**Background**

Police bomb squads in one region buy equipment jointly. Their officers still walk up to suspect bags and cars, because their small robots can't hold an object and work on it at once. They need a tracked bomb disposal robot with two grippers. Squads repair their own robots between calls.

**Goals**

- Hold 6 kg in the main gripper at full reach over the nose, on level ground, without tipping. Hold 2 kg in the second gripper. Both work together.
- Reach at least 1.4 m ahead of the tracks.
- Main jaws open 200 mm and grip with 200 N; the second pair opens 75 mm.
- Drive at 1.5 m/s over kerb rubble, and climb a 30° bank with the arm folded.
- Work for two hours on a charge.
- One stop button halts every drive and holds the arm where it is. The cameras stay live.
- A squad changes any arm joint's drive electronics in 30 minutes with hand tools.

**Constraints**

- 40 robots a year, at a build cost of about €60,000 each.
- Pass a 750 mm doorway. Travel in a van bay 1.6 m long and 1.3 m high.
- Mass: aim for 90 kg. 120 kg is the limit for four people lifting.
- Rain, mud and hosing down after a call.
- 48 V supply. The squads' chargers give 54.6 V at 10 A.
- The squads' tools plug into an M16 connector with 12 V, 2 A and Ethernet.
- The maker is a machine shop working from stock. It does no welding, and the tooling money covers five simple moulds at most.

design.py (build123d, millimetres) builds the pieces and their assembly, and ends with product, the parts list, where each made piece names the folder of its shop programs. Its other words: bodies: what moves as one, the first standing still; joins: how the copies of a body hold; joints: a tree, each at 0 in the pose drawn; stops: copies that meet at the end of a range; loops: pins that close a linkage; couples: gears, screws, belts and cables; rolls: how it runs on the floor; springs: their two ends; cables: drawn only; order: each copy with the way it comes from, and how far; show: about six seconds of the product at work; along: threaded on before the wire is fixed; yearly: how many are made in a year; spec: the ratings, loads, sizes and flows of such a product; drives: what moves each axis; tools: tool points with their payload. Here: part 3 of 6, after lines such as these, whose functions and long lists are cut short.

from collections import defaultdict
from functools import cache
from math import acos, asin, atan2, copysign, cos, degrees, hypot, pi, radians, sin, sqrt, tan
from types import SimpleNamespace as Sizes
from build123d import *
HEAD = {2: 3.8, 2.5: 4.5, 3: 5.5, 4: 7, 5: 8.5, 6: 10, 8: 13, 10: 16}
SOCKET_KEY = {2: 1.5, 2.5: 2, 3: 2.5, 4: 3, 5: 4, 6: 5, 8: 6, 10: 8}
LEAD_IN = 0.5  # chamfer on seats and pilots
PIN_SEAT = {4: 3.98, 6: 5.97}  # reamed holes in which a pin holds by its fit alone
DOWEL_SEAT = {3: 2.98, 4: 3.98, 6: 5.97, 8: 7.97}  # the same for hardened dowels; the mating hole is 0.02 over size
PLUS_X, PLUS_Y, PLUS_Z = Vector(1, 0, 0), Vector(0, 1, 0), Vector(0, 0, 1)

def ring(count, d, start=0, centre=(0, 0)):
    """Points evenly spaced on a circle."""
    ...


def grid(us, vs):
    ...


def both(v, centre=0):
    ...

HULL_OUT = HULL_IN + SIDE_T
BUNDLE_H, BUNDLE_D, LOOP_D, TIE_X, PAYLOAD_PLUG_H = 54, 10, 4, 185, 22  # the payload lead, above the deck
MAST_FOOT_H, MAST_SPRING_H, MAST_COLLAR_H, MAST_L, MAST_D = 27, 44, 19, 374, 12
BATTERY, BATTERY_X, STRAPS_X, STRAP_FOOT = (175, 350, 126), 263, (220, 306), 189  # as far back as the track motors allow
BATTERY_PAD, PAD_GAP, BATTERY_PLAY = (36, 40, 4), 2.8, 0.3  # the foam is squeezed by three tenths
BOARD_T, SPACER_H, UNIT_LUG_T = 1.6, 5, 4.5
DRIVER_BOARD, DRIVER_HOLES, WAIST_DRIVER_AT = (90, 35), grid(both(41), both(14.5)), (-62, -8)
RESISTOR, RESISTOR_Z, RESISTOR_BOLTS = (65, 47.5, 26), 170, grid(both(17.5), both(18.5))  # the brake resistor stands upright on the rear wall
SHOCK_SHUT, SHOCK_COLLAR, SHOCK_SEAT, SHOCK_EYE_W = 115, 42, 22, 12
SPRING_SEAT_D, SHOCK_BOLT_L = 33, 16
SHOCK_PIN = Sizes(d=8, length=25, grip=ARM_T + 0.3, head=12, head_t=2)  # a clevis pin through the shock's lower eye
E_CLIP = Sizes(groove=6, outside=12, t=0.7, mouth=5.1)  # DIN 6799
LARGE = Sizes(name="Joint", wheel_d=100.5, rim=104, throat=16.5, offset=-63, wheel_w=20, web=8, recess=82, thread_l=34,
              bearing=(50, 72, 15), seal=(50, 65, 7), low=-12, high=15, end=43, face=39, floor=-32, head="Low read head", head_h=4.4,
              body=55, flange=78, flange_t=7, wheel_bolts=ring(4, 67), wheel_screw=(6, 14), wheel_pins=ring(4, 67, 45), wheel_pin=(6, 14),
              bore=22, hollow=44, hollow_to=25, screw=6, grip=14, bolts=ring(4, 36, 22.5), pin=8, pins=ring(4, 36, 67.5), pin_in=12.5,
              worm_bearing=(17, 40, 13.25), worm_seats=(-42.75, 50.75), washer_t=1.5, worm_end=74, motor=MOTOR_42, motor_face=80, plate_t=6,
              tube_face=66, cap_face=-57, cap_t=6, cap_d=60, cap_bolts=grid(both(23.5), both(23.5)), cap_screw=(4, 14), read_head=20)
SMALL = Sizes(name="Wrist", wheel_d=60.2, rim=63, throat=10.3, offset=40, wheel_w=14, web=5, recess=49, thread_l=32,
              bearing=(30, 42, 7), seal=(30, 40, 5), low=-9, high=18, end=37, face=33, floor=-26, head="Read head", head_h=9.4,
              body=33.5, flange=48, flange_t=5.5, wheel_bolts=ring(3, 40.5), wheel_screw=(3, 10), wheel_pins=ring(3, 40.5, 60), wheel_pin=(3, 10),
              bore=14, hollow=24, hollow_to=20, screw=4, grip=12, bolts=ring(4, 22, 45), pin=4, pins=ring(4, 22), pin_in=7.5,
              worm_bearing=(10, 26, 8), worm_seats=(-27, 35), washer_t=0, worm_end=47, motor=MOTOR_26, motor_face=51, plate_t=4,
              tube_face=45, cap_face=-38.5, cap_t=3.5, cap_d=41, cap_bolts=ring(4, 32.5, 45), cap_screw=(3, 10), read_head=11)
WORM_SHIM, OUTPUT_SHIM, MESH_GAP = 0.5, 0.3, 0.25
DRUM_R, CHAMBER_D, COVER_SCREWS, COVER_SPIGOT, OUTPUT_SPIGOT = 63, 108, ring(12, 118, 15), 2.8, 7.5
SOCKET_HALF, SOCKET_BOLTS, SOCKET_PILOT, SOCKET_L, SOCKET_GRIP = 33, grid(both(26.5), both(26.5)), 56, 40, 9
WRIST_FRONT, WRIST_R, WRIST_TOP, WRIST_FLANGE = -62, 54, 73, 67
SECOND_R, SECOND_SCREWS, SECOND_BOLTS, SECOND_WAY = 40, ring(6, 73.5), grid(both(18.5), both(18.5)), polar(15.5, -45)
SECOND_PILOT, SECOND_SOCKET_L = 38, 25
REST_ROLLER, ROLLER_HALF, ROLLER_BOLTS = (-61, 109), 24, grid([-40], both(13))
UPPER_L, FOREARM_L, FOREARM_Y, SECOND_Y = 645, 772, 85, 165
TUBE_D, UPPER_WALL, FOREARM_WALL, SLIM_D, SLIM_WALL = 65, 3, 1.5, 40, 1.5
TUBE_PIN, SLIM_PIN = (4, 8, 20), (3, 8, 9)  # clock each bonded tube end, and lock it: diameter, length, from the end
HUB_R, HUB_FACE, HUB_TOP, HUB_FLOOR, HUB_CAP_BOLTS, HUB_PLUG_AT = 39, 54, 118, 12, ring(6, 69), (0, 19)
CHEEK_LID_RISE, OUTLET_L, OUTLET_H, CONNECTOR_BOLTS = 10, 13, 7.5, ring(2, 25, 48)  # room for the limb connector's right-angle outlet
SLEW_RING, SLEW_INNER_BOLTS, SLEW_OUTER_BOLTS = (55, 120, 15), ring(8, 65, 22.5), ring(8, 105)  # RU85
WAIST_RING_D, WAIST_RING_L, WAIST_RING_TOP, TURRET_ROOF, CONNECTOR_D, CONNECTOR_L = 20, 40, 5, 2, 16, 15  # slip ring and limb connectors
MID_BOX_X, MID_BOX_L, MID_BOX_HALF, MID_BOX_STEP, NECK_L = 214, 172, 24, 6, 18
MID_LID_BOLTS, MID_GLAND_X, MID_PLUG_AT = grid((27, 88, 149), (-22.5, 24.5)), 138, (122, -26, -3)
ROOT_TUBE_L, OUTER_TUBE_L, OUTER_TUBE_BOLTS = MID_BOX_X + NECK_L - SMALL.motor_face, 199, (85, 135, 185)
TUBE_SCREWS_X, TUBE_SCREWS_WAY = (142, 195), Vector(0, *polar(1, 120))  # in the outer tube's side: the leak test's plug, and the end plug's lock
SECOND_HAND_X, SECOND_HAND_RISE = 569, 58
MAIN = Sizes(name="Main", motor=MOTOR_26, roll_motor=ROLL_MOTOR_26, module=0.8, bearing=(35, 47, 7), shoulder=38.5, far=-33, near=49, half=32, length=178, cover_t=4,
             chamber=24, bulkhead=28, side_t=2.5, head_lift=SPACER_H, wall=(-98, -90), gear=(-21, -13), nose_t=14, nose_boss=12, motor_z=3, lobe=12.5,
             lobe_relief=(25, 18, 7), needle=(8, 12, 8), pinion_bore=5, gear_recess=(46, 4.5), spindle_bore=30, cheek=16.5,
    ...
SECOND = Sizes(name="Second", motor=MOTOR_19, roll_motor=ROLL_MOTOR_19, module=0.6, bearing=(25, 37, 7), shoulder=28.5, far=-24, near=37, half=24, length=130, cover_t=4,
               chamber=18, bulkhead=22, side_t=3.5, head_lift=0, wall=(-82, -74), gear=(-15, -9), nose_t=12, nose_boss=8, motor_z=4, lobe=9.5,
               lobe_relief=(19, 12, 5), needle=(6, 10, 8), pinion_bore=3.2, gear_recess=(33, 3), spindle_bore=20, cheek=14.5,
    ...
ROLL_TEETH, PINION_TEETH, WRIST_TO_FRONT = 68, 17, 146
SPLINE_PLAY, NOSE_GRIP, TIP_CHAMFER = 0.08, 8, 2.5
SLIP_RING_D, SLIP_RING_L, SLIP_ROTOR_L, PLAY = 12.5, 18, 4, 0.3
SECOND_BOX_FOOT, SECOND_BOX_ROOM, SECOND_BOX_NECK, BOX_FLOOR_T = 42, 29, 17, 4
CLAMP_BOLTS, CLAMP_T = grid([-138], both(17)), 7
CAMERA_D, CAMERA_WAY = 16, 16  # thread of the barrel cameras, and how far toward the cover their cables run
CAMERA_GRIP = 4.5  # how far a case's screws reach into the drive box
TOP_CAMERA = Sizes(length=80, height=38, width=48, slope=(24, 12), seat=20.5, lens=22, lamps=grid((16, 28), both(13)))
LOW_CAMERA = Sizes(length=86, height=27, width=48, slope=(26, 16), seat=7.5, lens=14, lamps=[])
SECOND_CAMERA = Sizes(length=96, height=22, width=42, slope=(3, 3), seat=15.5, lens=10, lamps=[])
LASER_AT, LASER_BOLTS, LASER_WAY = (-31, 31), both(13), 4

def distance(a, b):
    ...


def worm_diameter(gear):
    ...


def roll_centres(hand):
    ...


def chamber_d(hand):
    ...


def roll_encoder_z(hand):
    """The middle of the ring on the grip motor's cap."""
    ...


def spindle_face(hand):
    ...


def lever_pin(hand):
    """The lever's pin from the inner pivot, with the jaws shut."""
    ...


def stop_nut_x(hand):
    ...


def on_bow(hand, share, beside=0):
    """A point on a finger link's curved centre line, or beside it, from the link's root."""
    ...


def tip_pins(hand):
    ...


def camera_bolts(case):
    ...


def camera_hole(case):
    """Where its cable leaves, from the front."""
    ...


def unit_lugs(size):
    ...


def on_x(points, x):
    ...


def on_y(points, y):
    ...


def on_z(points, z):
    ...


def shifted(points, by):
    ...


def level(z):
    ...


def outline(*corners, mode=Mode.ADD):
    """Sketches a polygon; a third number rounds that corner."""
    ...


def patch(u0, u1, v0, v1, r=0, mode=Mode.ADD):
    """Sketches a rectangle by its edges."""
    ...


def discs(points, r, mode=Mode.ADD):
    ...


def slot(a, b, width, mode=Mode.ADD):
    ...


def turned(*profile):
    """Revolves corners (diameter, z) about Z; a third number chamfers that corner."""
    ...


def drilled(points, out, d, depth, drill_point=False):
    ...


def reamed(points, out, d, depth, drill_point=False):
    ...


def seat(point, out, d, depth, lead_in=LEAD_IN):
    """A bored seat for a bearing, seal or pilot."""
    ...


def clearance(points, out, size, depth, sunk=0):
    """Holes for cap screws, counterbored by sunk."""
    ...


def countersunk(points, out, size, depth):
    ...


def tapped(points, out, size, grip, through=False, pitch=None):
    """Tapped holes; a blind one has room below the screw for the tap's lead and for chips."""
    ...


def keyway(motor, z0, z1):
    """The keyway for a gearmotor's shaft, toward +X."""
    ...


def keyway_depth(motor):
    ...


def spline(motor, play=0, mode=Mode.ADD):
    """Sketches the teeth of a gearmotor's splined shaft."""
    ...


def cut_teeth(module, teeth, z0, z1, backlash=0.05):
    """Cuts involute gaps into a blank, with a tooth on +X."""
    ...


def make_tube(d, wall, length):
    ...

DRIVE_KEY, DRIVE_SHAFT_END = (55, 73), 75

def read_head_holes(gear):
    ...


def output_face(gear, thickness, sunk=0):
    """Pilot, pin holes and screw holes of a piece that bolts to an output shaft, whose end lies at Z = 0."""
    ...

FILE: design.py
def make_roller_bracket():
    x, y = REST_ROLLER
    with BuildPart() as part:
        with BuildSketch():
            outline((x - 6, WRIST_TOP), (-26, WRIST_TOP), (-26, WRIST_TOP + 5), (x - 3, y + 13, 6), (x - 7, y - 6, 6))
        extrude(amount=ROLLER_HALF + 4, both=True)
        with BuildSketch(Plane.ZX.offset(WRIST_TOP + 5)):
            patch(-ROLLER_HALF, ROLLER_HALF, -80, -20)
        extrude(amount=50, mode=Mode.SUBTRACT)
        reamed([(x, y, ROLLER_HALF + 4)], PLUS_Z, PIN_SEAT[6], 2 * ROLLER_HALF + 8)
        clearance(on_y(ROLLER_BOLTS, WRIST_TOP), -PLUS_Y, 4, 5)
    return part.part


def make_rest_roller():
    """One of a pair, whose hubs meet at Z = 0."""
    # Hollow from the inner side
    end = ROLLER_HALF - PLAY
    with BuildPart() as part:
        turned((6.1, 0.1, 0.3), (12, 0.1), (12, 4), (48, 4), (48, end, 1), (6.1, end, 0.3))
        with BuildSketch(level(4)):
            Circle(21)
            Circle(6, mode=Mode.SUBTRACT)
        extrude(amount=end - 7, mode=Mode.SUBTRACT)
    return part.part


def make_root_tube():
    with BuildPart() as part:
        add(make_tube(SLIM_D, SLIM_WALL, ROOT_TUBE_L))
        reamed([(x, -SLIM_D / 2, 0) for x in (SLIM_PIN[2], ROOT_TUBE_L - SLIM_PIN[2])], -PLUS_Y, SLIM_PIN[0] + 0.02, SLIM_WALL + 1)
    return part.part


def make_outer_tube():
    # Its screws go in through the holes below, which also drain it, and bear on the wall that lies in the saddle
    with BuildPart() as part:
        add(make_tube(SLIM_D, SLIM_WALL, OUTER_TUBE_L))
        clearance([(x, -SLIM_D / 2, 0) for x in OUTER_TUBE_BOLTS], -PLUS_Y, 4, SLIM_D, sunk=SLIM_D - SLIM_WALL)
        reamed([(SLIM_PIN[2], -SLIM_D / 2, 0)], -PLUS_Y, SLIM_PIN[0] + 0.02, SLIM_WALL + 1)
        plug, lock = (PLUS_X * x + TUBE_SCREWS_WAY * SLIM_D / 2 for x in TUBE_SCREWS_X)
        tapped([plug], TUBE_SCREWS_WAY, 2.5, SLIM_WALL + 0.2, through=True)
        clearance([lock], TUBE_SCREWS_WAY, 2.5, SLIM_WALL + 0.2)
    return part.part


def make_tube_plug():
    skirt, out = SLIM_D - 2 * SLIM_WALL - 0.15, Vector(TUBE_SCREWS_WAY.Y, TUBE_SCREWS_WAY.Z)
    with BuildPart() as part:
        turned((0, 0), (32, 0), (32, -8), (skirt, -8, LEAD_IN), (skirt, 0), (SLIM_D, 0), (SLIM_D, 2, LEAD_IN), (0, 2))
        tapped([out * skirt / 2 + PLUS_Z * (TUBE_SCREWS_X[1] - OUTER_TUBE_L)], out, 2.5, 2.6, through=True)
    return part.part


def board_pads(z, height):
    """Bosses on the lid of the mid box, for one driver board."""
    holes = shifted(DRIVER_HOLES, (MID_BOX_L / 2, 1))
    with BuildSketch(level(z)) as pads:
        discs(holes, 4)
    extrude(pads.sketch, amount=height)
    tapped(on_z(holes, z + height), PLUS_Z * (height / abs(height)), 2, 3.4)


def make_mid_box():
    """Its origin is on the root tube's axis; it is open to -Z."""
    half, back = MID_BOX_HALF, 3 - MID_BOX_HALF
    with BuildPart() as part:
        with BuildSketch(level(back)):
            patch(NECK_L + 2, MID_BOX_L - NECK_L + 2, -26, 28, 2)
            patch(0, 40, -22, 22, 2)
            patch(MID_BOX_L - 40, MID_BOX_L, MID_BOX_STEP - 22, MID_BOX_STEP + 22, 2)
        extrude(amount=half - back)
        with BuildSketch(level(back)):
            patch(26, MID_BOX_L - 26, -19, 21, 6.5)
            for a, b in ((32, 83), (93, 130)):  # bays between the lid's screws
                patch(a, b, -23.5, 25.5, 4.2)
        extrude(amount=half - back - 7, mode=Mode.SUBTRACT)
        with BuildSketch(level(half - 7)):
            for a, b in ((26, 41), (49, 123), (131, 146)):
                patch(a, b, -19, 21, 6.5)
            patch(33, MID_BOX_L - 33, -7, 9)
        extrude(amount=4, mode=Mode.SUBTRACT)
        for x, y, out in ((0, 0, -PLUS_X), (MID_BOX_L, MID_BOX_STEP, PLUS_X)):
            seat((x, y, 0), out, SLIM_D + 0.15, NECK_L)
            reamed([(x - out.X * (NECK_L - SLIM_PIN[2]), y - 22, 0)], -PLUS_Y, DOWEL_SEAT[SLIM_PIN[0]], 3)
        with BuildSketch(Plane.YZ):  # the cables' way from the root tube; the other neck is blind
            Circle(16)
        extrude(amount=33, mode=Mode.SUBTRACT)
        with BuildSketch(Plane.YZ.offset(MID_BOX_L)):
            discs([(MID_BOX_STEP, 0)], 17)
        extrude(amount=-NECK_L - 6, mode=Mode.SUBTRACT)
        tapped([MID_PLUG_AT], -PLUS_Y, 3, 2.5, through=True)  # for the leak test
        tapped(on_z(shifted(DRIVER_HOLES, (MID_BOX_L / 2, 1)), half - 7), -PLUS_Z, 2, 3.4)
        tapped(on_z(MID_LID_BOLTS, back), -PLUS_Z, 3, 5)
        tapped([(MID_GLAND_X, 28, 0)], PLUS_Y, 8, 8, through=True, pitch=1)
    return part.part


def make_mid_lid():
    with BuildPart() as part:
        with BuildSketch(level(-MID_BOX_HALF)):
            patch(NECK_L + 2, MID_BOX_L - NECK_L + 2, -27, 29, 2)
        extrude(amount=3)
        board_pads(3 - MID_BOX_HALF, 4)
        countersunk(on_z(MID_LID_BOLTS, -MID_BOX_HALF), -PLUS_Z, 3, 3)
    return part.part


# ================================================================ hands
def across_x(x):
    """The plane at that X, in which a drive box is seen from its side: (z, y)."""
    return Plane.ZY.offset(-x)


def box_outline(hand):
    h, rear = hand.half, -hand.length
    if hand is MAIN:
        outline((0, -h), (0, h), (rear, h, h - 6), (rear, -h, h - 6))
    else:
        outline((0, -h), (0, SECOND_BOX_FOOT - 4), (rear, SECOND_BOX_FOOT - 4), (rear, SECOND_BOX_NECK), (rear - SECOND_BOX_NECK, SECOND_BOX_NECK, 1),
                (rear - SECOND_BOX_NECK, -SECOND_BOX_NECK, 1), (rear, -SECOND_BOX_NECK), (rear, -h, 2))


def drive_box(hand, high, corner):
    """The gears lie in a chamber in front of the bulkhead, the gearmotors, the roll's encoder and the slip ring behind it."""
    motor, offset, (wall_rear, wall_front), low = hand.motor, roll_centres(hand), hand.wall, hand.side_t - hand.half
    with BuildSketch(across_x(hand.far)) as profile:
        box_outline(hand)
    extrude(profile.sketch, amount=hand.far - hand.near)
    with BuildSketch(across_x(hand.near)) as rooms:
        patch(wall_front, -hand.bulkhead, low, high, corner)
        if hand is MAIN:  # the rear corners keep metal for the cover's screws
            half = [(wall_rear, high, corner), (25 - hand.length, high, corner), (hand.side_t - hand.length, 11, corner)]
            outline(*half, *[(z, -y, r) for z, y, r in half[::-1]])
        else:
            patch(8 - hand.length, wall_rear, low, high, corner)
            patch(2.5 - hand.length - SECOND_BOX_NECK, -hand.length, *both(SECOND_BOX_NECK - 2.5), corner)
    extrude(rooms.sketch, amount=hand.near - hand.far - BOX_FLOOR_T, mode=Mode.SUBTRACT)
    with BuildSketch(across_x(hand.near)) as notch:
        patch(wall_rear - 1, wall_front + 1, -motor.d / 2 - 1.5, motor.d / 2 + 1.5)
    extrude(notch.sketch, amount=hand.near - 10, mode=Mode.SUBTRACT)
    seat((0, 0, 0), PLUS_Z, chamber_d(hand), hand.chamber)
    with BuildSketch() as lobe:  # its end clocks the nose; its corners are relieved
        slot((0, 0), (offset, 0), 2 * hand.lobe)
        discs(grid(hand.lobe_relief[:1], both(hand.lobe_relief[1])), hand.lobe_relief[2])
    extrude(lobe.sketch, amount=-hand.chamber, mode=Mode.SUBTRACT)
    thickness = hand.bulkhead - hand.chamber
    drilled([(0, 0, -hand.chamber)], PLUS_Z, motor.d + 2, thickness + 0.5)
    drilled([(offset, 0, -hand.chamber)], PLUS_Z, motor.pilot, thickness + 0.5)
    clearance(on_z(shifted(motor.holes, (offset, 0)), -hand.chamber), PLUS_Z, motor.screw, thickness + 0.5)
    drilled([(0, 0, wall_front)], PLUS_Z, SLIP_RING_D + 0.1, wall_front - wall_rear + 0.5)
    tapped(on_z(hand.nose_bolts, 0), PLUS_Z, hand.screw, 8)
    tapped([(hand.near, y, z) for z, y in hand.cover_bolts], PLUS_X, 3, 5.5)
    tapped([(hand.far, y, roll_encoder_z(hand)) for y, _ in read_head_holes(SMALL)], -PLUS_X, 2, BOX_FLOOR_T, through=True)


def camera_place(case, hand, front, way):
    """A camera case on the +Y or -Y face of a drive box: X forward, Y away from the box."""
    return Location(Plane((4, way * hand.half, front), x_dir=PLUS_Z, z_dir=-PLUS_X * way))


CAMERAS = {"Top camera case": (TOP_CAMERA, MAIN, MAIN.camera_at[0], 1), "Low camera case": (LOW_CAMERA, MAIN, MAIN.camera_at[1], -1),
           "Second camera case": (SECOND_CAMERA, SECOND, SECOND.camera_at[0], -1)}


def camera_holes(hand):
    for case, owner, front, way in CAMERAS.values():
        if owner is hand:
            place = camera_place(case, hand, front, way)
            tapped([(place * Pos(x, 0, z)).position for x, z in camera_bolts(case)], PLUS_Y * way, 2.5, CAMERA_GRIP)
            drilled([(place * Pos(camera_hole(case), 0, -12 * way)).position], PLUS_Y * way, 8, 5)


def wrist_face():
    """The main drive box's face on the wrist drum: Z into the box."""
    return Location(Plane((MAIN.far, 0, -WRIST_TO_FRONT), x_dir=PLUS_Z, z_dir=PLUS_X))

def make_main_box():
    with BuildPart() as part:
        drive_box(MAIN, MAIN.half - MAIN.side_t, 8.2)
        with BuildSketch(Plane.XZ.offset(MAIN.half)):  # grooves in its underside
            for x in (-10, 8, 26):
                slot((x, -104), (x, -145), 5)
        extrude(amount=-0.8, mode=Mode.SUBTRACT)
        camera_holes(MAIN)
        seat((MAIN.far, 0, -WRIST_TO_FRONT), -PLUS_X, 14, 4)
        clearance([(wrist_face() * Pos(x, y)).position for x, y in SMALL.bolts], -PLUS_X, SMALL.screw, 4)
        drilled([(wrist_face() * Pos(x, y)).position for x, y in SMALL.pins], -PLUS_X, SMALL.pin, 4)
    return part.part


def make_second_box():
    with BuildPart() as part:
        drive_box(SECOND, SECOND_BOX_ROOM, 5.2)
        with BuildSketch(across_x(SECOND.near)):  # its foot is thick only behind the tube's screws
            for rear, front in ((SECOND.wall[1], -SECOND.bulkhead), (8 - SECOND.length, SECOND.wall[0])):
                patch(rear, front, 0, SECOND_BOX_FOOT - 6.5, 5.2)
            patch(-2 * SECOND.bulkhead, -2.5, SECOND_BOX_FOOT - 17.5, SECOND_BOX_FOOT - 6.5, 5.2)
        extrude(amount=SECOND.near - 4.5, mode=Mode.SUBTRACT)
        with BuildSketch(across_x(SECOND.far)):  # and is stepped on the far side
            patch(-2 * SECOND.length, 1, 31.5, SECOND_BOX_FOOT)
        extrude(amount=-12, mode=Mode.SUBTRACT)
        with BuildSketch(Plane.XZ.offset(4 - SECOND_BOX_FOOT)):  # the saddle for the outer tube
            patch(-12, 12, -SECOND.length + 4, 0)
        extrude(amount=-4)
        with BuildSketch():
            discs([(0, SECOND_HAND_RISE)], SLIM_D / 2)
        extrude(amount=-SECOND.length, mode=Mode.SUBTRACT)
        camera_holes(SECOND)
        mouth = SECOND_HAND_RISE - SLIM_D / 2 + 0.2
        *over_rooms, over_gears = [(0, mouth, MID_BOX_X + MID_BOX_L - NECK_L + x - SECOND_HAND_X) for x in OUTER_TUBE_BOLTS]
        tapped(over_rooms, PLUS_Y, 4, mouth - SECOND_BOX_ROOM, through=True)
        tapped([over_gears], PLUS_Y, 4, 6.7)
    return part.part


def make_box_cover(hand):
    """Five shallow fields leave a diamond of ribs, with a short groove at each of its ends."""
    middle, half = (-hand.length / 2 + 8, hand.half - 5) if hand is MAIN else (-hand.length / 2, 17)
    with BuildPart() as part:
        with BuildSketch(across_x(hand.near)):
            box_outline(hand)
        extrude(amount=-hand.cover_t)
        with BuildSketch(across_x(hand.near + hand.cover_t)):
            for along, up in grid((1, -1), (1, -1)):
                outline((middle + along * 2, up * (half - 6), 1.6), (middle + along * 2, up * half, 1.6), (middle + along * 52, up * half, 1.6), (middle + along * 52, up * 2, 1.6), (middle + along * 46, up * 2, 1.6))
            outline((middle - 43, 0, 1.6), (middle, 9 - half, 1.6), (middle + 43, 0, 1.6), (middle, half - 9, 1.6))
            for along in (1, -1):
                slot((middle + along * 56, 0), (middle + along * 61, 0), 4)
        extrude(amount=1, mode=Mode.SUBTRACT)
        with BuildSketch(across_x(hand.near)):  # relieved over the box's rooms
            for rear, front in ((hand.wall[1] + 2, -hand.bulkhead - 2), (-131 if hand is MAIN else -120, hand.wall[0] - 2)):
                patch(rear, front, 5 - hand.half, hand.half - 5 if hand is MAIN else SECOND_BOX_FOOT - 9, 5.2)
        extrude(amount=-1.5, mode=Mode.SUBTRACT)
        clearance([(hand.near + hand.cover_t, y, z) for z, y in hand.cover_bolts + CLAMP_BOLTS * (hand is MAIN)], PLUS_X, 3, hand.cover_t, sunk=1.5)
    return part.part


def make_main_box_cover():
    return make_box_cover(MAIN)


def make_second_box_cover():
    return make_box_cover(SECOND)


def make_cable_clamp():
    """Z = 0 lies on the main box's cover, and X runs across the hand."""
    # Squeezes the end of the wrist's cable coil
    with BuildPart() as part:
        with BuildSketch():
            SlotOverall(42, 8)
        extrude(amount=CLAMP_T)
        with BuildSketch():
            Rectangle(6, 10)
        extrude(amount=3.8, mode=Mode.SUBTRACT)
        tapped([(y, 0, 0) for _, y in CLAMP_BOLTS], -PLUS_Z, 3, CLAMP_T, through=True)
    return part.part


DRUM_T = FOREARM_Y - SMALL.end + MAIN.far


def make_wrist_drum():
    """Z = 0 lies on the wrist shaft, and the drive box above it."""
    # Between wrist housing and drive box
    with BuildPart() as part:
        with BuildSketch(level(-3)):
            Circle(41)
        extrude(amount=DRUM_T + 3)
        with BuildSketch(level(-3)):
            Circle(39)
            Circle(18, mode=Mode.SUBTRACT)
        extrude(amount=DRUM_T, mode=Mode.SUBTRACT)
        with BuildSketch(level(DRUM_T)):
            Circle(6.98)
        extrude(amount=2)
        drilled([(0, 0, DRUM_T + 2)], PLUS_Z, 11, DRUM_T + 2)
        output_face(SMALL, DRUM_T)
    return part.part


def make_nose(hand):
    """Closes the gear chamber, and carries the spindle's two bearings and the pinion's."""
    (_, seat_d, width), offset, notch = hand.bearing, roll_centres(hand), HEAD[hand.screw] / 2 + 0.7
    with BuildPart() as part:
        with BuildSketch():
            patch(hand.far, hand.near, -hand.half, hand.half, 3)
        extrude(amount=hand.nose_t)
        with BuildSketch() as boss:  # fills the chamber and its lobe, which clocks it
            Circle(chamber_d(hand) / 2 - 0.03)
            slot((0, 0), (offset, 0), 2 * hand.lobe - 0.06)
            fillet(boss.vertices().filter_by_position(Axis.X, offset / 2, offset - 1).filter_by(lambda v: abs(v.Y) > 1), 3.2)
        extrude(amount=-hand.nose_boss)
        with BuildSketch(level(NOSE_GRIP)):  # a notch for each screw's head
            for x, y in hand.nose_bolts:
                patch(x - copysign(notch, x), 2 * x, y - copysign(notch, y), 2 * y, notch)
        extrude(amount=hand.nose_t, mode=Mode.SUBTRACT)
        seat((0, 0, hand.nose_t), PLUS_Z, seat_d, width)
        seat((0, 0, -hand.nose_boss), -PLUS_Z, seat_d, width)
        Cylinder(seat_d / 2 - 2, 2 * hand.nose_t, mode=Mode.SUBTRACT)
        seat((offset, 0, -hand.nose_boss), -PLUS_Z, hand.needle[1] - 0.02, hand.nose_boss + hand.nose_t - 1.5, lead_in=0.3)
        clearance(on_z(hand.nose_bolts, NOSE_GRIP), PLUS_Z, hand.screw, NOSE_GRIP)
    return part.part


def make_main_nose():
    return make_nose(MAIN)


def make_second_nose():
    return make_nose(SECOND)


def make_spindle(hand):
    # The roll gear, on a hollow spindle that holds the grip's gearmotor
    d, motor, (rear, front), face = hand.bearing[0], hand.motor, hand.gear, spindle_face(hand)
    tip, (recess, deep), bore = hand.module * (ROLL_TEETH + 2), hand.gear_recess, hand.spindle_bore
    with BuildPart() as part:
        turned((bore, rear + deep, LEAD_IN), (recess, rear + deep, 1), (recess, rear, LEAD_IN), (tip, rear), (tip, front), (hand.shoulder, front), (hand.shoulder, -hand.nose_boss), (d, -hand.nose_boss), (d, face, LEAD_IN),
               (motor.pilot, face, 0.3), (motor.pilot, hand.motor_z, 0.3), (bore, hand.motor_z))
        cut_teeth(hand.module, ROLL_TEETH, rear, front)
        clearance(on_z(ring(4, distance(*motor.holes[::2])), face), PLUS_Z, motor.screw, face - hand.motor_z, sunk=face - hand.motor_z - 6)
        tapped(on_z(hand.palm_bolts, face), PLUS_Z, hand.palm_screw[0], hand.palm_screw[1] - hand.palm_seat + face)
    return part.part


def make_main_spindle():
    return make_spindle(MAIN)


def make_second_spindle():
    return make_spindle(SECOND)


def pinion_hub(hand):
    """Where its hub ends, just short of the gearmotor's pilot."""
    return 1.5 - hand.bulkhead


def pinion_spline(hand):
    """From where to where its bore is broached."""
    return pinion_hub(hand), pinion_hub(hand) + 1.5 * hand.motor.shaft


def make_pinion(hand):
    # Case-hardened. Its journal runs in two needle bearings in the nose, which take the teeth's force; a loose spline takes only torque from the gearmotor
    (rear, front), tip, hub, bore = hand.gear, hand.module * (PINION_TEETH + 2), hand.motor.pilot - (1.8 if hand is MAIN else 0.4), hand.pinion_bore
    (start, splined), journal, collar, end = pinion_spline(hand), hand.needle[0], -hand.nose_boss - PLAY, hand.nose_t - 2
    with BuildPart() as part:
        turned((bore, start, 0.2), (hub, start, 0.2), (hub, rear), (tip, rear), (tip, front), (hub, front), (hub, collar), (journal, collar), (journal, end, LEAD_IN),
               (0, end), (0, splined + 1.5), (bore, splined + 1.5))
        cut_teeth(hand.module, PINION_TEETH, rear, front)
        with BuildSketch(level(start)):
            spline(hand.roll_motor, SPLINE_PLAY)
        extrude(amount=splined - start, mode=Mode.SUBTRACT)
    return part.part


def make_main_pinion():
    return make_pinion(MAIN)


def make_second_pinion():
    return make_pinion(SECOND)


def make_lead_screw(hand):
    # Keyed to the grip's gearmotor; its collar bears on the thrust bearing
    motor, d, start, collar = hand.motor, hand.lead_screw, hand.motor_z + 5, spindle_face(hand) + 0.1
    bottom, end = hand.motor_z + motor.reach + 0.5, stop_nut_x(hand) + 1.4 * d
    with BuildPart() as part:
        turned((motor.shaft, start, 0.3), (hand.hub, start, 0.3), (hand.hub, collar), (hand.thrust[1] - 0.4, collar), (hand.thrust[1] - 0.4, hand.collar_to), (d, hand.collar_to),
               (d, end, 0.1 * d), (0, end), (0, bottom), (motor.shaft, bottom))
        keyway(motor, start, start + 1.5 * motor.shaft)
    return part.part


def make_main_lead_screw():
    return make_lead_screw(MAIN)


def make_second_lead_screw():
    return make_lead_screw(SECOND)


# Fingers: X forward, Y the way they open, Z along their pins.
def make_palm(hand):
    (ax, ay), (bx, by), e, half, rear = hand.inner, hand.outer, hand.eye, hand.palm_half, hand.nose_t + 2
    side = [(rear, hand.shoulder / 2 + 2, 2), (bx - e, by + e, e - 0.5), (bx + e, by + e, e - 0.5), (ax + e + 2, ay, e), (ax + e + 2, hand.window, 0)]
    with BuildPart() as part:
        with BuildSketch():
            outline(*side, (hand.palm_wall, hand.window), (hand.palm_wall, -hand.window), *[(x, -y, r) for x, y, r in side[::-1]])
        extrude(amount=half, both=True)
        with BuildSketch(Plane.YZ.offset(hand.nose_t)):
            Circle(hand.shoulder / 2)
        extrude(amount=2)
        for way in (1, -1):  # the forks for the outer links
            with BuildSketch(Plane.XZ.offset(way * (ay - hand.pin / 2 - 1.5))):
                patch(0, 2 * ax, -hand.bar_t / 2 - 0.1, hand.bar_t / 2 + 0.1)
            extrude(amount=way * by, mode=Mode.SUBTRACT)
        for way in (1, -1) if hand.cheek < half else ():  # their cheeks are stepped in
            with BuildSketch(level(way * hand.cheek)):
                for up in (1, -1):
                    outline(*[(x, up * y, r) for x, y, r in ((0, 23, 0), (ax - e - 1, 23, 5.2), (ax - e - 1, ay + e, 0), (2 * ax, ay + e, 0), (2 * ax, 2 * by, 0), (0, 2 * by, 0))])
            extrude(amount=way * half, mode=Mode.SUBTRACT)
        face = spindle_face(hand)
        seat((hand.nose_t, 0, 0), -PLUS_X, hand.bearing[0] + 0.03, 3, lead_in=0.3)
        seat((face, 0, 0), -PLUS_X, hand.thrust[1] + 0.1, hand.collar_to + hand.thrust[2] - face, lead_in=0.3)
        drilled([(hand.palm_wall, 0, 0)], PLUS_X, hand.lead_screw + 1, hand.palm_wall - face)
        clearance(on_x(hand.palm_bolts, hand.palm_wall), PLUS_X, hand.palm_screw[0], hand.palm_wall - face, sunk=hand.palm_wall - hand.palm_seat)
        reamed(on_z(grid([ax], both(ay)), half), PLUS_Z, hand.pin + 0.03, 2 * half)
        reamed(on_z(grid([bx], both(by)), hand.cheek), PLUS_Z, PIN_SEAT[hand.pin], 2 * hand.cheek)
    return part.part


def make_main_palm():
    return make_palm(MAIN)


def make_second_palm():
    return make_palm(SECOND)


def make_grip_nut(hand):
    """The levers' pins slide in its two grooves."""
    half = hand.palm_half
    with BuildPart() as part:
        with BuildSketch(Plane.XZ):
            Rectangle(hand.nut_l, 2 * half)
            with Locations((0, half), (0, -half)):
                Rectangle(hand.pin + 0.1, 2 * hand.pin + 2, mode=Mode.SUBTRACT)
        extrude(amount=hand.window - 0.1, both=True)
        for way in (1, -1) if hand is MAIN else ():  # waisted between its guide faces
            with BuildSketch(Plane.XZ.offset(way * 7)):
                Rectangle(hand.nut_l + 2, 24)
            extrude(amount=way * hand.window, mode=Mode.SUBTRACT)
        tapped([(hand.nut_l / 2, 0, 0)], PLUS_X, hand.lead_screw, hand.nut_l, through=True)
    return part.part


def make_main_nut():
    return make_grip_nut(MAIN)


def make_second_nut():
    return make_grip_nut(SECOND)


def bowed_bar(hand, width):
    """Sketches a finger link from its root at the origin to its tip, with an eye at each end."""
    outer, inner = ([on_bow(hand, share, way * width / 2) for share in (0, 0.5, 1)] for way in (1, -1))
    add(Face(Wire([Edge.make_three_point_arc(*outer), Edge.make_line(outer[2], inner[2]), Edge.make_three_point_arc(*inner[::-1]), Edge.make_line(inner[0], outer[0])])))
    discs([(0, 0), hand.link], max(hand.eye - 1, width / 2 + 0.5))


def bow_pockets(hand, spans, width, face, depth):
    """Pockets along a link's centre line, in both its faces."""
    for way in (1, -1):
        with BuildSketch(level(way * face)) as pockets:
            for a, b in spans:
                SlotArc(Edge.make_three_point_arc(*[on_bow(hand, share) for share in (a, (a + b) / 2, b)]), width)
        extrude(pockets.sketch, amount=-way * depth, mode=Mode.SUBTRACT)


def make_inner_link(hand):
    with BuildPart() as part:
        with BuildSketch():
            bowed_bar(hand, hand.plate_w)
            slot((0, 0), lever_pin(hand), 2 * hand.pin + 1)
        extrude(amount=hand.plate_t / 2, both=True)
        reamed(on_z([(0, 0), hand.link, lever_pin(hand)], hand.plate_t / 2), PLUS_Z, PIN_SEAT[hand.pin], hand.plate_t)
        spacers = [on_bow(hand, share) for share in hand.spacers]
        if hand is MAIN:  # pocketed and countersunk in both faces, since either may lie outside
            bow_pockets(hand, ((0.08, 0.24), (0.36, 0.44), (0.56, 0.64), (0.76, 0.92)), 9, hand.plate_t / 2, 2)
            for way in (1, -1):
                countersunk(on_z(spacers, way * hand.plate_t / 2), PLUS_Z * way, 3, hand.plate_t)
        else:
            bow_pockets(hand, ((0.12, 0.4), (0.6, 0.88)), 6, hand.plate_t / 2, 0.5)
            clearance(on_z(spacers, hand.plate_t / 2), PLUS_Z, 3, hand.plate_t)
    return part.part


def make_main_inner_link():
    return make_inner_link(MAIN)


def make_second_inner_link():
    return make_inner_link(SECOND)


def make_outer_link(hand):
    with BuildPart() as part:
        with BuildSketch():
            bowed_bar(hand, hand.bar_w)
        extrude(amount=hand.bar_t / 2, both=True)
        if hand is MAIN:  # an H section
            bow_pockets(hand, [(0.08, 0.92)], 7, hand.bar_t / 2, 9.5)
        reamed(on_z([(0, 0), hand.link], hand.bar_t / 2), PLUS_Z, hand.pin + 0.03, hand.bar_t)
    return part.part


def make_main_outer_link():
    return make_outer_link(MAIN)


def make_second_outer_link():
    return make_outer_link(SECOND)


def make_link_spacer(hand):
    end, d = hand.palm_half + PLAY, min(hand.plate_w - 3, 8)
    with BuildPart() as part:
        turned((0, -end), (d, -end, 0.3), (d, end, 0.3), (0, end))
        for way in (1, -1):
            tapped([(0, 0, end * way)], PLUS_Z * way, 3, 7)
    return part.part


def make_main_link_spacer():
    return make_link_spacer(MAIN)


def make_second_link_spacer():
    return make_link_spacer(SECOND)


def make_fingertip(hand):
    ((cx, cy), (dx, dy)), e, half, (start, end), (face, back) = tip_pins(hand), hand.eye, hand.palm_half, hand.tip, hand.jaw
    with BuildPart() as part:
        with BuildSketch():
            outline((cx - e + 1, face, e - 1), (end, face, 1), (end, back, 2), (start, back, e / 2 + 2), (dx + e - 2, dy + e, e - 0.5), (dx - e, dy + e, e - 0.5))
        extrude(amount=half, both=True)
        with BuildSketch(Plane.XZ.offset(-(cy + e - 0.5))):  # the fork for the outer link
            patch(dx - 2 * e, start + e, -hand.bar_t / 2 - 0.1, hand.bar_t / 2 + 0.1)
        extrude(amount=-4 * e, mode=Mode.SUBTRACT)
        if hand is MAIN:
            for way in (1, -1):  # narrower behind the jaw, but for a boss at the inner links' pin
                with BuildSketch(level(way * hand.cheek)):
                    patch(dx - 2 * e, start, 0, dy + 2 * e)
                    discs([(cx, cy)], e - 2, Mode.SUBTRACT)
                extrude(amount=way * half, mode=Mode.SUBTRACT)
            with BuildSketch(Plane.XZ):
                for way in (1, -1):
                    outline((end, way * half), (end - TIP_CHAMFER, way * half), (end, way * (half - TIP_CHAMFER)))
            extrude(amount=-back, mode=Mode.SUBTRACT)
            with BuildSketch(Plane.XZ.offset(-(face + 4))):  # hollow between the fork's cheeks
                patch(dx - 2 * e, start - 2, -hand.bar_t / 2 - 0.1, hand.bar_t / 2 + 0.1, 5.2)
            extrude(amount=-4 * e, mode=Mode.SUBTRACT)
            with BuildSketch(Plane.XZ.offset(-back)):
                with Locations((start + 43, 0)):
                    with GridLocations(15, 0, 4, 1):
                        RectangleRounded(10, 15, 2.1)
                    with GridLocations(32, 33, 2, 2):
                        SlotOverall(28, 4.2)
            extrude(amount=9, mode=Mode.SUBTRACT)
            drilled(on_y(grid((start + 21, start + 43, start + 65), both(11)), back), PLUS_Y, 3, back - face)
        reamed([(cx, cy, half)], PLUS_Z, hand.pin + 0.03, 2 * half)
        reamed([(dx, dy, hand.cheek)], PLUS_Z, PIN_SEAT[hand.pin], 2 * hand.cheek)
    return part.part


def make_main_fingertip():
    return make_fingertip(MAIN)


def make_second_fingertip():
    return make_fingertip(SECOND)


def make_pad(hand):
    """Rubber, with teeth whose tips meet on the hand's centre line."""
    (start, end), face = hand.tip, hand.jaw[0]
    count = round((end - start) / 7.5)
    teeth = [(start + (end - start) * k / (2 * count), 0 if k % 2 else 1.6) for k in range(2 * count + 1)]
    with BuildPart() as part:
        with BuildSketch():
            outline(*teeth, (end, face), (start, face))
        extrude(amount=hand.pad_w / 2, both=True)
    return part.part


def make_main_pad():
    return make_pad(MAIN)


def make_second_pad():
    return make_pad(SECOND)


def make_spreader_pad():
    with BuildPart() as part:
        with BuildSketch():
            patch(SECOND.tip[0] + 6, SECOND.tip[1] - 1, SECOND.jaw[1], SECOND.jaw[1] + 7, 1)
        extrude(amount=SECOND.pad_w / 2, both=True)
    return part.part


def make_camera_case(case):
    """X = 0 is its front, Y = 0 its open base."""
    rear, half, (run, drop) = -case.length, case.width / 2, case.slope
    with BuildPart() as part:
        with BuildSketch():
            outline((0, 0), (0, case.height, 1.5), (rear + run, case.height), (rear, case.height - drop), (rear, 0))
        extrude(amount=half, both=True)
        for start, depth in ((rear + 4, case.height - drop - 2), (rear + run + 2, case.height - 2.5)):
            with BuildSketch(Plane.XZ):
                patch(start, -5, 3 - half, half - 3, 11.5)
            extrude(amount=-depth, mode=Mode.SUBTRACT)
        tapped([(0, case.lens, 0)], PLUS_X, CAMERA_D, 8, through=True, pitch=1)
        drilled(on_y(camera_bolts(case), case.height), PLUS_Y, HEAD[2.5] + 0.5, case.height - case.seat)
        clearance(on_y(camera_bolts(case), 0), -PLUS_Y, 2.5, case.seat)
        if case is TOP_CAMERA:
            drilled(on_x(case.lamps, 0), PLUS_X, 5.1, 10)
            tapped([(LASER_AT[0] + x, LASER_AT[1], -half) for x in LASER_BOLTS], -PLUS_Z, 2.5, 3.5, through=True)
            drilled([(*LASER_AT, -half)], -PLUS_Z, LASER_WAY, 3.5)  # the laser covers its lead's hole
        if case is SECOND_CAMERA:
            tapped([(rear, case.lens, 0)], -PLUS_X, 8, 5, through=True, pitch=1)
    return part.part


def make_top_camera_case():
    return make_camera_case(TOP_CAMERA)


def make_low_camera_case():
    return make_camera_case(LOW_CAMERA)


def make_second_camera_case():
    return make_camera_case(SECOND_CAMERA)


# ================================================================ bought parts
def make_screw(kind, d, length):
    top, head = (d, [(d, 0), (HEAD[d], 0), (HEAD[d], d, d / 10)]) if kind == "cap" else (0, [(d, -0.62 * d), (2.24 * d, 0)])
    with BuildPart() as part:
        turned((0, -length), (0.78 * d, -length), (d, 0.11 * d - length), *head, (0, top))
        with BuildSketch(level(top)):
            RegularPolygon(SOCKET_KEY[d] / (2 if kind == "cap" else 2.5), 6, major_radius=False)
        extrude(amount=-0.45 * d, mode=Mode.SUBTRACT)
    return part.part


def make_hex_screw(d, length):
    flats, high = {6: (10, 4)}[d]
    with BuildPart() as part:
        turned((0, -length), (0.78 * d, -length), (d, 0.11 * d - length), (d, 0), (0, 0))
        with BuildSketch():
            RegularPolygon(flats / 2, 6, major_radius=False)
        extrude(amount=high)
    return part.part


def make_ring(bore, outside, width):
    with BuildPart() as part:
        turned((bore, 0), (outside, 0), (outside, width), (bore, width))
    return part.part


def make_inner_ring(bore, outside, width):
    race = bore + 0.32 * (outside - bore)
    with BuildPart() as part:
        turned((bore, 0, 0.3), (race, 0), (race, width), (bore, width, 0.3))
    return part.part


def make_outer_ring(bore, outside, width):
    race = bore + 0.32 * (outside - bore) + 0.6
    with BuildPart() as part:
        turned((race, 0), (outside, 0, 0.3), (outside, width, 0.3), (race, width))
    return part.part


def make_cone(bore, outside, width, set_back):
    """A tapered bearing's inner ring with its rollers; its back lies at Z = width."""
    with BuildPart() as part:
        turned((bore, set_back, 0.3), (taper(bore, outside, set_back / width), set_back), (taper(bore, outside, 1), width), (bore, width, 0.3))
    return part.part


def make_cup(bore, outside, width):
    """Its back lies at Z = 0."""
    with BuildPart() as part:
        turned((taper(bore, outside, 0) + 0.2, 0), (outside, 0, 0.3), (outside, 0.8 * width, 0.3), (taper(bore, outside, 0.8) + 0.2, 0.8 * width))
    return part.part


def taper(bore, outside, share):
    return bore + (0.5 + share / 4) * (outside - bore)


def make_slew_inner():
    with BuildPart() as part:
        add(make_ring(SLEW_RING[0], 82, SLEW_RING[2]))
        drilled(on_z(SLEW_INNER_BOLTS, 0), -PLUS_Z, 5, SLEW_RING[2])
    return part.part


def make_slew_outer():
    with BuildPart() as part:
        add(make_ring(82.6, *SLEW_RING[1:]))
        clearance(on_z(SLEW_OUTER_BOLTS, SLEW_RING[2]), PLUS_Z, 5, SLEW_RING[2], sunk=5.4)
    return part.part


def make_lip_seal(bore, outside, width):
    with BuildPart() as part:
        turned((bore, 0.5), (bore + 3, 0.5), (bore + 3, width - 2), (outside - 3, width - 2), (outside - 3, 0), (outside, 0), (outside, width), (bore + 2, width), (bore, width - 2))
    return part.part


def make_o_ring():
    with BuildPart() as part:
        Torus((CHAMBER_D + 1.5) / 2, 0.75)
    return part.part


def make_pin(d, length):
    with BuildPart() as part:
        turned((0, 0), (d, 0, d / 10), (d, length, d / 10), (0, length))
    return part.part


def make_spring_pin(d, length):
    with BuildPart() as part:
        turned((d / 2, 0), (d + 0.04, 0, d / 10), (d + 0.04, length, d / 10), (d / 2, length))
    return part.part


def make_key():
    with BuildPart() as part:
        with BuildSketch():
            SlotOverall(DRIVE_KEY[1] - DRIVE_KEY[0], 8)
        extrude(amount=7)
    return part.part


def make_bush():
    with BuildPart() as part:
        turned((18.02, -10), (21, -10, 0.4), (21, 0), (26, 0), (26, 1), (18.02, 1))
    return part.part


def make_lock_nut(d):
    flats, high, top = {5: (8, 4.7, 6.2), 8: (13, 6.8, 9.2)}[d]
    with BuildPart() as part:
        with BuildSketch():
            RegularPolygon(flats / 2, 6, major_radius=False)
        extrude(amount=high)
        turned((d, high), (0.93 * flats, high), (0.8 * flats, top), (d, top))
        drilled([(0, 0, top)], PLUS_Z, d, top)
    return part.part


def make_gearmotor(motor):
    """From the flange back: planetary gearhead, brushless motor, brake, and the Hall sensors' cap."""
    d, rear = motor.d, -motor.length
    with BuildPart() as part:
        turned((motor.shaft + 0.1, 1), (motor.pilot - 0.04, 1), (motor.pilot - 0.04, 0), (d, 0), (d, 0.36 * rear), (d - 2, 0.36 * rear), (d - 2, 0.38 * rear), (d, 0.38 * rear),
               (d, 0.78 * rear), (d - 1.5, 0.78 * rear), (d - 1.5, 0.92 * rear), (d - 4, 0.92 * rear), (d - 4, rear, 0.5), (0, rear), (0, -12),
               (motor.shaft + 2.1, -12), (motor.shaft + 2.1, -8), (motor.shaft + 0.1, -8))
        drilled(on_z(motor.holes, 0), PLUS_Z, motor.screw, 2.6 * motor.screw + 1)
    return part.part


def make_gearmotor_shaft(motor):
    with BuildPart() as part:
        turned((0, -11.9), (motor.shaft + 2, -11.9), (motor.shaft + 2, -8.1), (motor.shaft, -8.1), (motor.shaft, motor.reach, 0.4), (0, motor.reach))
        with BuildSketch(level(motor.keyed[0])):
            if motor.key:
                patch(0, keyway_depth(motor) - 0.1, -motor.key / 2, motor.key / 2)
            else:
                Circle(motor.shaft)
                spline(motor, mode=Mode.SUBTRACT)
        extrude(amount=motor.keyed[1] - motor.keyed[0], mode=Mode.ADD if motor.key else Mode.SUBTRACT)
    return part.part


def make_wheel(gear):
    half, web = gear.wheel_w / 2, gear.web / 2
    with BuildPart() as part:
        turned((gear.body + 0.03, -web, LEAD_IN), (gear.recess, -web), (gear.recess, -half, LEAD_IN), (gear.rim, -half), (gear.rim, half), (gear.recess, half, LEAD_IN),
               (gear.recess, web), (gear.body + 0.03, web, LEAD_IN))
        Torus(gear.wheel_d / 2 - MESH_GAP + gear.throat, gear.throat, mode=Mode.SUBTRACT)
        clearance(on_z(gear.wheel_bolts, web), PLUS_Z, gear.wheel_screw[0], gear.web)
        drilled(on_z(gear.wheel_pins, web), PLUS_Z, gear.wheel_pin[0], gear.web)
    return part.part


def make_worm(gear):
    """The gearmotor's shaft enters its end. The large one has an hourglass thread, which wraps five teeth."""
    (journal, _, width), (far, near), motor, washer, half = gear.worm_bearing, gear.worm_seats, gear.motor, gear.washer_t, gear.thread_l / 2
    neck, bottom = journal + 4.5, gear.motor_face - motor.reach - 2
    d = worm_diameter(gear) + (gear.wheel_d - 2 * sqrt(gear.wheel_d ** 2 / 4 - half ** 2) - 0.2) * (gear is LARGE)
    with BuildPart() as part:
        turned((0, far - width), (journal, far - width, LEAD_IN), (journal, far + washer), (neck, far + washer), (neck, -half), (d, -half), (d, half), (neck, half),
               (neck, near - washer), (journal, near - washer), (journal, gear.worm_end, LEAD_IN), (0, gear.worm_end))
        if gear is LARGE:
            Torus(abs(gear.offset), gear.wheel_d / 2, mode=Mode.SUBTRACT)
            with BuildSketch(level(bottom)):
                spline(motor, 0.03)
            extrude(amount=motor.reach, mode=Mode.SUBTRACT)
        else:
            reamed([(0, 0, gear.worm_end)], PLUS_Z, motor.shaft, gear.worm_end - bottom)
            keyway(motor, gear.worm_end - 1.5 * motor.shaft, gear.worm_end)
    return part.part


def make_read_head(gear):
    with BuildPart() as part:
        with BuildSketch():
            patch(-9.5, 9.5, -3.5, 3.5, 1)
        extrude(amount=1.4)
        with BuildSketch():
            patch(-4.5, 4.5, -3.5, 3.5)
        extrude(amount=gear.head_h)
        clearance(on_z([(x, 0) for x, _ in read_head_holes(gear)], 1.4), PLUS_Z, 2, 1.4)
    return part.part


def make_shock_body():
    """Its origin is the upper eye; it hangs along -Y, with the reservoir toward -X."""
    with BuildPart() as part:
        with BuildSketch(Plane.XY):
            outline((0, -15), (13, -15, 3), (13, -SHOCK_COLLAR + 7), (11, -SHOCK_COLLAR + 7), (11, SHOCK_SEAT - SHOCK_SHUT, 2), (4.05, SHOCK_SEAT - SHOCK_SHUT), (4.05, -22), (0, -22))
        revolve(axis=Axis.Y)
        with BuildSketch():
            Circle(8)
            patch(-6, 6, -18, 0)
            Circle(4.15, mode=Mode.SUBTRACT)
        extrude(amount=SHOCK_EYE_W / 2, both=True)
        with BuildSketch():
            outline((-33, -7), (-23, -7, 2), (-23, -60), (-22, -60), (-22, -68, 2), (-33, -68))
        revolve(axis=Axis((-33, 0, 0), PLUS_Y))
        with BuildSketch():
            outline((-30, -9), (-22, -11), (-8, -17), (-8, -28), (-30, -24))
        extrude(amount=5, both=True)
    return part.part


def make_shock_rod():
    """Its origin is the lower eye."""
    with BuildPart() as part:
        with BuildSketch():
            outline((0, SHOCK_SEAT - 11), (4, SHOCK_SEAT - 11), (4, 80), (0, 80))
        revolve(axis=Axis.Y)
    return part.part


def make_shock_rod_end():
    with BuildPart() as part:
        with BuildSketch():
            outline((0, 7), (6, 7), (6, SHOCK_SEAT - 5), (SPRING_SEAT_D / 2 - 2, SHOCK_SEAT - 3), (SPRING_SEAT_D / 2, SHOCK_SEAT), (4, SHOCK_SEAT), (4, SHOCK_SEAT - 12), (0, SHOCK_SEAT - 12))
        revolve(axis=Axis.Y)
        with BuildSketch():
            Circle(8)
            Circle(4.15, mode=Mode.SUBTRACT)
        extrude(amount=SHOCK_EYE_W / 2, both=True)
    return part.part


def make_shock_collar():
    with BuildPart() as part:
        add(make_ring(22, SPRING_SEAT_D, 7))
        with PolarLocations(SPRING_SEAT_D / 2, 6):
            Box(4, 4, 14, mode=Mode.SUBTRACT)
    return part.part


def make_shock_knob():
    with BuildPart() as part:
        turned((0, 0), (10, 0), (10, 3), (16, 3), (16, 12, 1.5), (0, 12))
    return part.part


def make_shock_bolt():
    with BuildPart() as part:
        turned((0, -11), (6, -11, 0.6), (6, 0), (7.98, 0), (7.98, SHOCK_BOLT_L), (13, SHOCK_BOLT_L), (13, SHOCK_BOLT_L + 5.5, 0.6), (0, SHOCK_BOLT_L + 5.5))
        with BuildSketch(level(SHOCK_BOLT_L + 5.5)):
            RegularPolygon(2, 6, major_radius=False)
        extrude(amount=-3.3, mode=Mode.SUBTRACT)
    return part.part


def make_shock_pin():
    """Z = 0 lies under its head."""
    pin = SHOCK_PIN
    shank, groove_end = pin.d - 0.04, pin.grip + E_CLIP.t + 0.05
    with BuildPart() as part:
        turned((0, -pin.length), (shank, -pin.length, LEAD_IN), (shank, -groove_end), (E_CLIP.groove, -groove_end), (E_CLIP.groove, -pin.grip), (shank, -pin.grip),
               (shank, 0), (pin.head, 0), (pin.head, pin.head_t, LEAD_IN), (0, pin.head_t))
    return part.part


def make_e_clip():
    """Its mouth opens toward +X."""
    with BuildPart() as part:
        with BuildSketch():
            Circle(E_CLIP.outside / 2)
            Circle(E_CLIP.groove / 2, mode=Mode.SUBTRACT)
            patch(0, E_CLIP.outside, -E_CLIP.mouth / 2, E_CLIP.mouth / 2, mode=Mode.SUBTRACT)
        extrude(amount=E_CLIP.t)
    return part.part


def make_lifting_eye():
    with BuildPart() as part:
        turned((0, -13), (8, -13, 0.8), (8, 0), (20, 0), (18, 6), (0, 6))
        with Locations((0, 0, 18)):
            Torus(14, 4, rotation=(90, 0, 0))
    return part.part


def make_unit(size):
    """A finned electronics case with four lugs and a plug."""
    length, width, height = size
    with BuildPart() as part:
        with BuildSketch():
            RectangleRounded(length + 20, width, 3)
        extrude(amount=UNIT_LUG_T)
        with BuildSketch():
            RectangleRounded(length, width, 3)
        extrude(amount=height)
        with Locations((0, 0, height)):
            with GridLocations(0, 8, 1, int(width / 8) - 1):
                Box(length - 30, 4, 6, mode=Mode.SUBTRACT)
        with Locations((length / 2 - 7, 0, height)):
            Box(9, width / 2, 10)
        clearance(on_z(unit_lugs(size), UNIT_LUG_T), PLUS_Z, 3, UNIT_LUG_T)
    return part.part


def make_battery():
    with BuildPart() as part:
        with BuildSketch():
            RectangleRounded(*BATTERY[:2], 8)
        extrude(amount=BATTERY[2])
        with Locations((-BATTERY[0] / 2, 55, 100)):
            Box(20, 70, 16)
    return part.part


def make_battery_pad():
    with BuildPart() as part:
        Box(*BATTERY_PAD)
    return part.part


def make_brake_resistor():
    length, width, height = RESISTOR
    with BuildPart() as part:
        with BuildSketch():
            Rectangle(length, width)
        extrude(amount=3.5)
        with BuildSketch(Plane.YZ):
            outline((-14, 0), (14, 0), (14, height, 5), (-14, height, 5))
        extrude(amount=length / 2, both=True)
        clearance(on_z(RESISTOR_BOLTS, 3.5), PLUS_Z, 4, 3.5)
    return part.part


def make_fitting(d, thread_l, *body):
    """A part that screws into a wall: its thread points to -Z, and body is its outline above."""
    with BuildPart() as part:
        turned((0, -thread_l), (d, -thread_l, 0.5), (d, 0), *body)
    return part.part


def make_camera():
    return make_fitting(CAMERA_D, 26, (19, 0), (19, 3, 0.5), (13, 3), (13, 2), (0, 2.5))


def make_whip():
    return make_fitting(8, 8, (16, 0), (16, 22, 1), (11, 22), (11, 245), (13, 245), (13, 259), (9, 259), (8, 291), (3, 295), (2.5, 527), (4, 528), (4, 534, 1), (0, 534))


def make_stub_antenna():
    return make_fitting(8, 6, (15, 0), (15, 16, 1), (11, 16), (11, 90), (13, 90), (13, 108), (11, 108), (11, 235), (13, 235), (13, 269), (9, 273), (9, 338, 2), (0, 338))


def make_vent():
    return make_fitting(8, 5, (12, 0), (12, 3), (7, 3), (7, 8, 1), (0, 8))


def make_stop_button():
    return make_fitting(22, 40, (29, 0), (29, 6), (20, 6), (20, 14), (38, 14), (38, 22, 4), (0, 22))


def make_key_switch():
    return make_fitting(16, 30, (19, 0), (19, 3, 1), (12, 3), (12, 2), (0, 2))


def make_tether_socket():
    return make_fitting(20, 24, (28, 0), (28, 3), (22, 3), (22, 14, 1), (17, 14), (17, 5), (0, 5))


def make_charge_socket():
    return make_fitting(16, 24, (22, 0), (22, 3), (19, 3), (19, 12, 1), (0, 12))


def make_limb_connector():
    """A flanged receptacle on a hub's floor, with its outlet toward +X, and the push-pull plug that lies in the shaft's bore."""
    with BuildPart() as part:
        turned((0, -HUB_FLOOR - CONNECTOR_L), (CONNECTOR_D - 2, -HUB_FLOOR - CONNECTOR_L, 1), (CONNECTOR_D - 2, -HUB_FLOOR), (CONNECTOR_D, -HUB_FLOOR, 0.5), (CONNECTOR_D, 14, 1), (0, 14))
        with BuildSketch():
            Circle(10)
            slot(*CONNECTOR_BOLTS, 6)
        extrude(amount=1.5)
        with BuildSketch(Plane.YZ):
            discs([(0, OUTLET_H)], 5.5)
        extrude(amount=OUTLET_L)
        clearance(on_z(CONNECTOR_BOLTS, 1.5), PLUS_Z, 2.5, 1.5)
    return part.part


def make_gland(d, bore):
    with BuildPart() as part:
        turned((bore, -7), (d, -7, 0.5), (d, 0), (d + 3, 0), (d + 3, 3), (d + 1, 3), (d + 1, 12, 1.5), (bore, 12))
    return part.part


def make_elbow_connector():
    with BuildPart() as part:
        add(make_fitting(20, 10, (28, 0), (28, 4), (22, 4), (22, 30), (25, 30), (25, 42), (0, 42)))
        with BuildSketch(level(42)):
            RectangleRounded(23, 22, 3)
        extrude(amount=23)
        with BuildSketch(Plane.YZ):
            discs([(0, BUNDLE_H)], 8)
        extrude(amount=-30)
    return part.part


def make_plug_stowage():
    # Keeps the payload plug dry until a tool needs it
    return make_fitting(6, 5, (24, 0), (24, 2), (CONNECTOR_D, 2), (CONNECTOR_D, 9, 0.5), (0, 9))


def make_payload_plug():
    with BuildPart() as part:
        turned((CONNECTOR_D, 2), (24, 2, 0.5), (24, 12, 0.5), (22, 12), (22, PAYLOAD_PLUG_H, 1), (0, PAYLOAD_PLUG_H), (0, 11), (CONNECTOR_D, 11))
    return part.part

def make_cable_tie():
    """Round the payload lead, which lies on Z, and the thin loop beside it."""
    loop = (BUNDLE_D + LOOP_D) / 2
    with BuildPart() as part:
        with BuildSketch():
            for grown, mode in ((1, Mode.ADD), (0, Mode.SUBTRACT)):
                discs([(0, 0)], BUNDLE_D / 2 + grown, mode)
                slot((0, 0), (loop, 0), LOOP_D + 2 * grown, mode)
            patch(-2.5, 2.5, BUNDLE_D / 2 + 0.3, BUNDLE_D / 2 + 5)
        extrude(amount=1.8, both=True)
    return part.part


def make_mast_spring():
    coils = [(d, z + dz) for z in range(4, MAST_SPRING_H - 4, 4) for d, dz in ((16, 0), (19, 1), (19, 3))]
    with BuildPart() as part:
        turned((5, -10), (8, -10), (8, 0), (19, 0), (19, 3), *coils, (19, MAST_SPRING_H), (8, MAST_SPRING_H), (8, MAST_SPRING_H + 7), (5, MAST_SPRING_H + 7))
    return part.part


def make_lamp():
    with BuildPart() as part:
        turned((0, -6), (5, -6), (5, 1, 1.5), (0, 1))
    return part.part


def make_laser():
    with BuildPart() as part:
        with BuildSketch():
            RectangleRounded(37, 13, 2)
        extrude(amount=10)
        clearance(on_z([(x, 0) for x in LASER_BOLTS], 10), PLUS_Z, 2.5, 10, sunk=3)
    return part.part


def make_slip_ring(d, length):
    with BuildPart() as part:
        turned((0, -length), (d, -length, 0.5), (d, 0), (6.1, 0), (6.1, -8), (0, -8))
    return part.part


def make_slip_rotor():
    return make_pin(6, SLIP_ROTOR_L + 7.9)


# ================================================================ where each copy goes, and in what order
places, bodies = defaultdict(list), defaultdict(list, hull=[])
joins, joints, couples, loops, stops, springs, drives, cables, rolling = ([] for _ in range(9))
fasteners, shafts = {}, {}


def frame(origin, x, z):
    return Location(Plane(origin, x_dir=x, z_dir=z))


def side_view(at, y=0, angle=0, facing=-1):
    """A frame at (x, z), with X at that angle as seen from the left, and Z toward -y or +y."""
    return frame((at[0], y, at[1]), (cos(radians(angle)), 0, sin(radians(angle))), PLUS_Y * facing)


def outward(side, at, y=HULL_OUT):
    """A frame on a side plate: Y up, Z away from the hull."""
    return frame((at[0], side * y, at[1]), -PLUS_X * side, PLUS_Y * side)


def spot(place, x=0, y=0, z=0):
    return [round(v, 3) for v in (place * Pos(x, y, z)).position]


def heading(place, way=PLUS_Z):
    return [round(v, 6) for v in (place * Pos(way)).position - place.position]


FLIP = Rot(180, 0, 0)


class Bench:
    """The steps by which one group is built."""

    def __init__(self, name):
        self.name, self.steps = name, []

    def put(self, piece, body, place, way=PLUS_Z, travel=40, join=None, also=(), **how):
        """Adds a copy that comes from way, in its own frame; also: the other parts of a bought unit."""
        names = [note(*copy) for copy in [(piece, body, place), *also]]
        self.steps.append({"put": names, **({} if {"path", "in_place"} & set(how) else {"from": heading(place, way), "travel": travel}), **how})
        if join:
            joins.append([names[0], *join])
        return names if also else names[0]

    def mount(self, group, way, travel=60, **how):
        self.steps += [{"group": group.name, "steps": group.steps}, {"put": ["@" + group.name], "from": list(way), "travel": travel, **how}]

    def several(self, piece, body, place, points, travel=10):
        self.steps.append({"put": [note(piece, body, place * Pos(point)) for point in points], "from": heading(place), "travel": travel})

    def screws(self, d, length, body, place, points, out=PLUS_Z, kind="cap", sunk=0):
        piece = f"{kind.capitalize()} screw M{d}x{length}"
        fasteners[piece] = (kind, d, length)
        names = [note(piece, body, place * Location(Plane(p, z_dir=out))) for p in points]
        self.steps.append({"put": names, "from": heading(place, out), "travel": length + sunk + 3})
        return names

    def pin(self, d, length, body, place, tight_in, way=PLUS_Z, kind="pin"):
        piece = f"{kind.capitalize()} {d}x{length}"
        fasteners[piece] = (kind, d, length)
        name = self.put(piece, body, place, way, length + 3)
        joins.extend([name, other, "press"] for other in tight_in)
        return name

    def dowels(self, d, length, body, place, points, tight_in, way=PLUS_Z):
        """Hardened pins that stand on these points."""
        for point in points:
            self.pin(d, length, body, place * Pos(point), [tight_in], way, "dowel")

    def spring_pins(self, d, length, body, place, points, tight_in):
        """Coiled pins, driven into all the copies that they are tight in."""
        return [self.pin(d, length, body, place * Pos(point), tight_in, kind="spring pin") for point in points]

    def cross_pin(self, sizes, body, tube, x, y, tight_in):
        """Locks a bonded tube; its end lies just under the surface at y."""
        (d, length, _), way = sizes, PLUS_Y * copysign(1, y)
        self.dowels(d, length, body, tube * frame((x, y, 0), PLUS_X, way), [(0, 0, -length - 0.2)], tight_in)

    def bush(self, d, length, body, place, host):
        """Lines a cable's hole."""
        piece = f"Cable bush {d}x{length}"
        fasteners[piece] = ("bush", d, length)
        self.put(piece, body, place, travel=length + 3, join=(host, "glue"))

    def bearing(self, kind, place, turning, standing, way=PLUS_Z, travel=20):
        """turning and standing are the bodies of its inner and outer ring."""
        return self.put(f"{kind} inner", turning, place, way, travel, also=[(f"{kind} outer", standing, place)])


def note(piece, body, place):
    places[piece].append(place)
    name = f"{piece}-{len(places[piece])}"
    bodies[body].append(name)
    return name


def hinge(name, on, moves, place, way=PLUS_Z, kind="hinge", **more):
    joints.append({"name": name, "type": kind, "on": on, "moves": moves, "at": spot(place), "axis": heading(place, way), **more})


WORLD = Location()


# ---------------------------------------------------------------- worm gears
def bolt_on(bench, socket, body, place, travel, **how):
    """Bolts a tube's socket through its motor plate."""
    name = bench.put(socket, body, place, travel=travel, **how)
    if socket == "Second socket":
        bench.screws(3, 30, body, place, on_z(SECOND_BOLTS, SECOND_SOCKET_L - 3.5))
    else:
        bench.screws(5, 16, body, place, on_z(SOCKET_BOLTS, SOCKET_GRIP))
    return name


def read_head(bench, piece, body, place, lift=0):
    holes = [(x, 0) for x, _ in read_head_holes(SMALL)]
    for point in holes if lift else []:
        bench.put("Spacer M2", body, place * Pos(*point), travel=70)
    bench.put(piece, body, place * Pos(0, 0, lift), travel=70)
    bench.screws(2, 5 + lift, body, place, on_z(holes, 1.4 + lift))
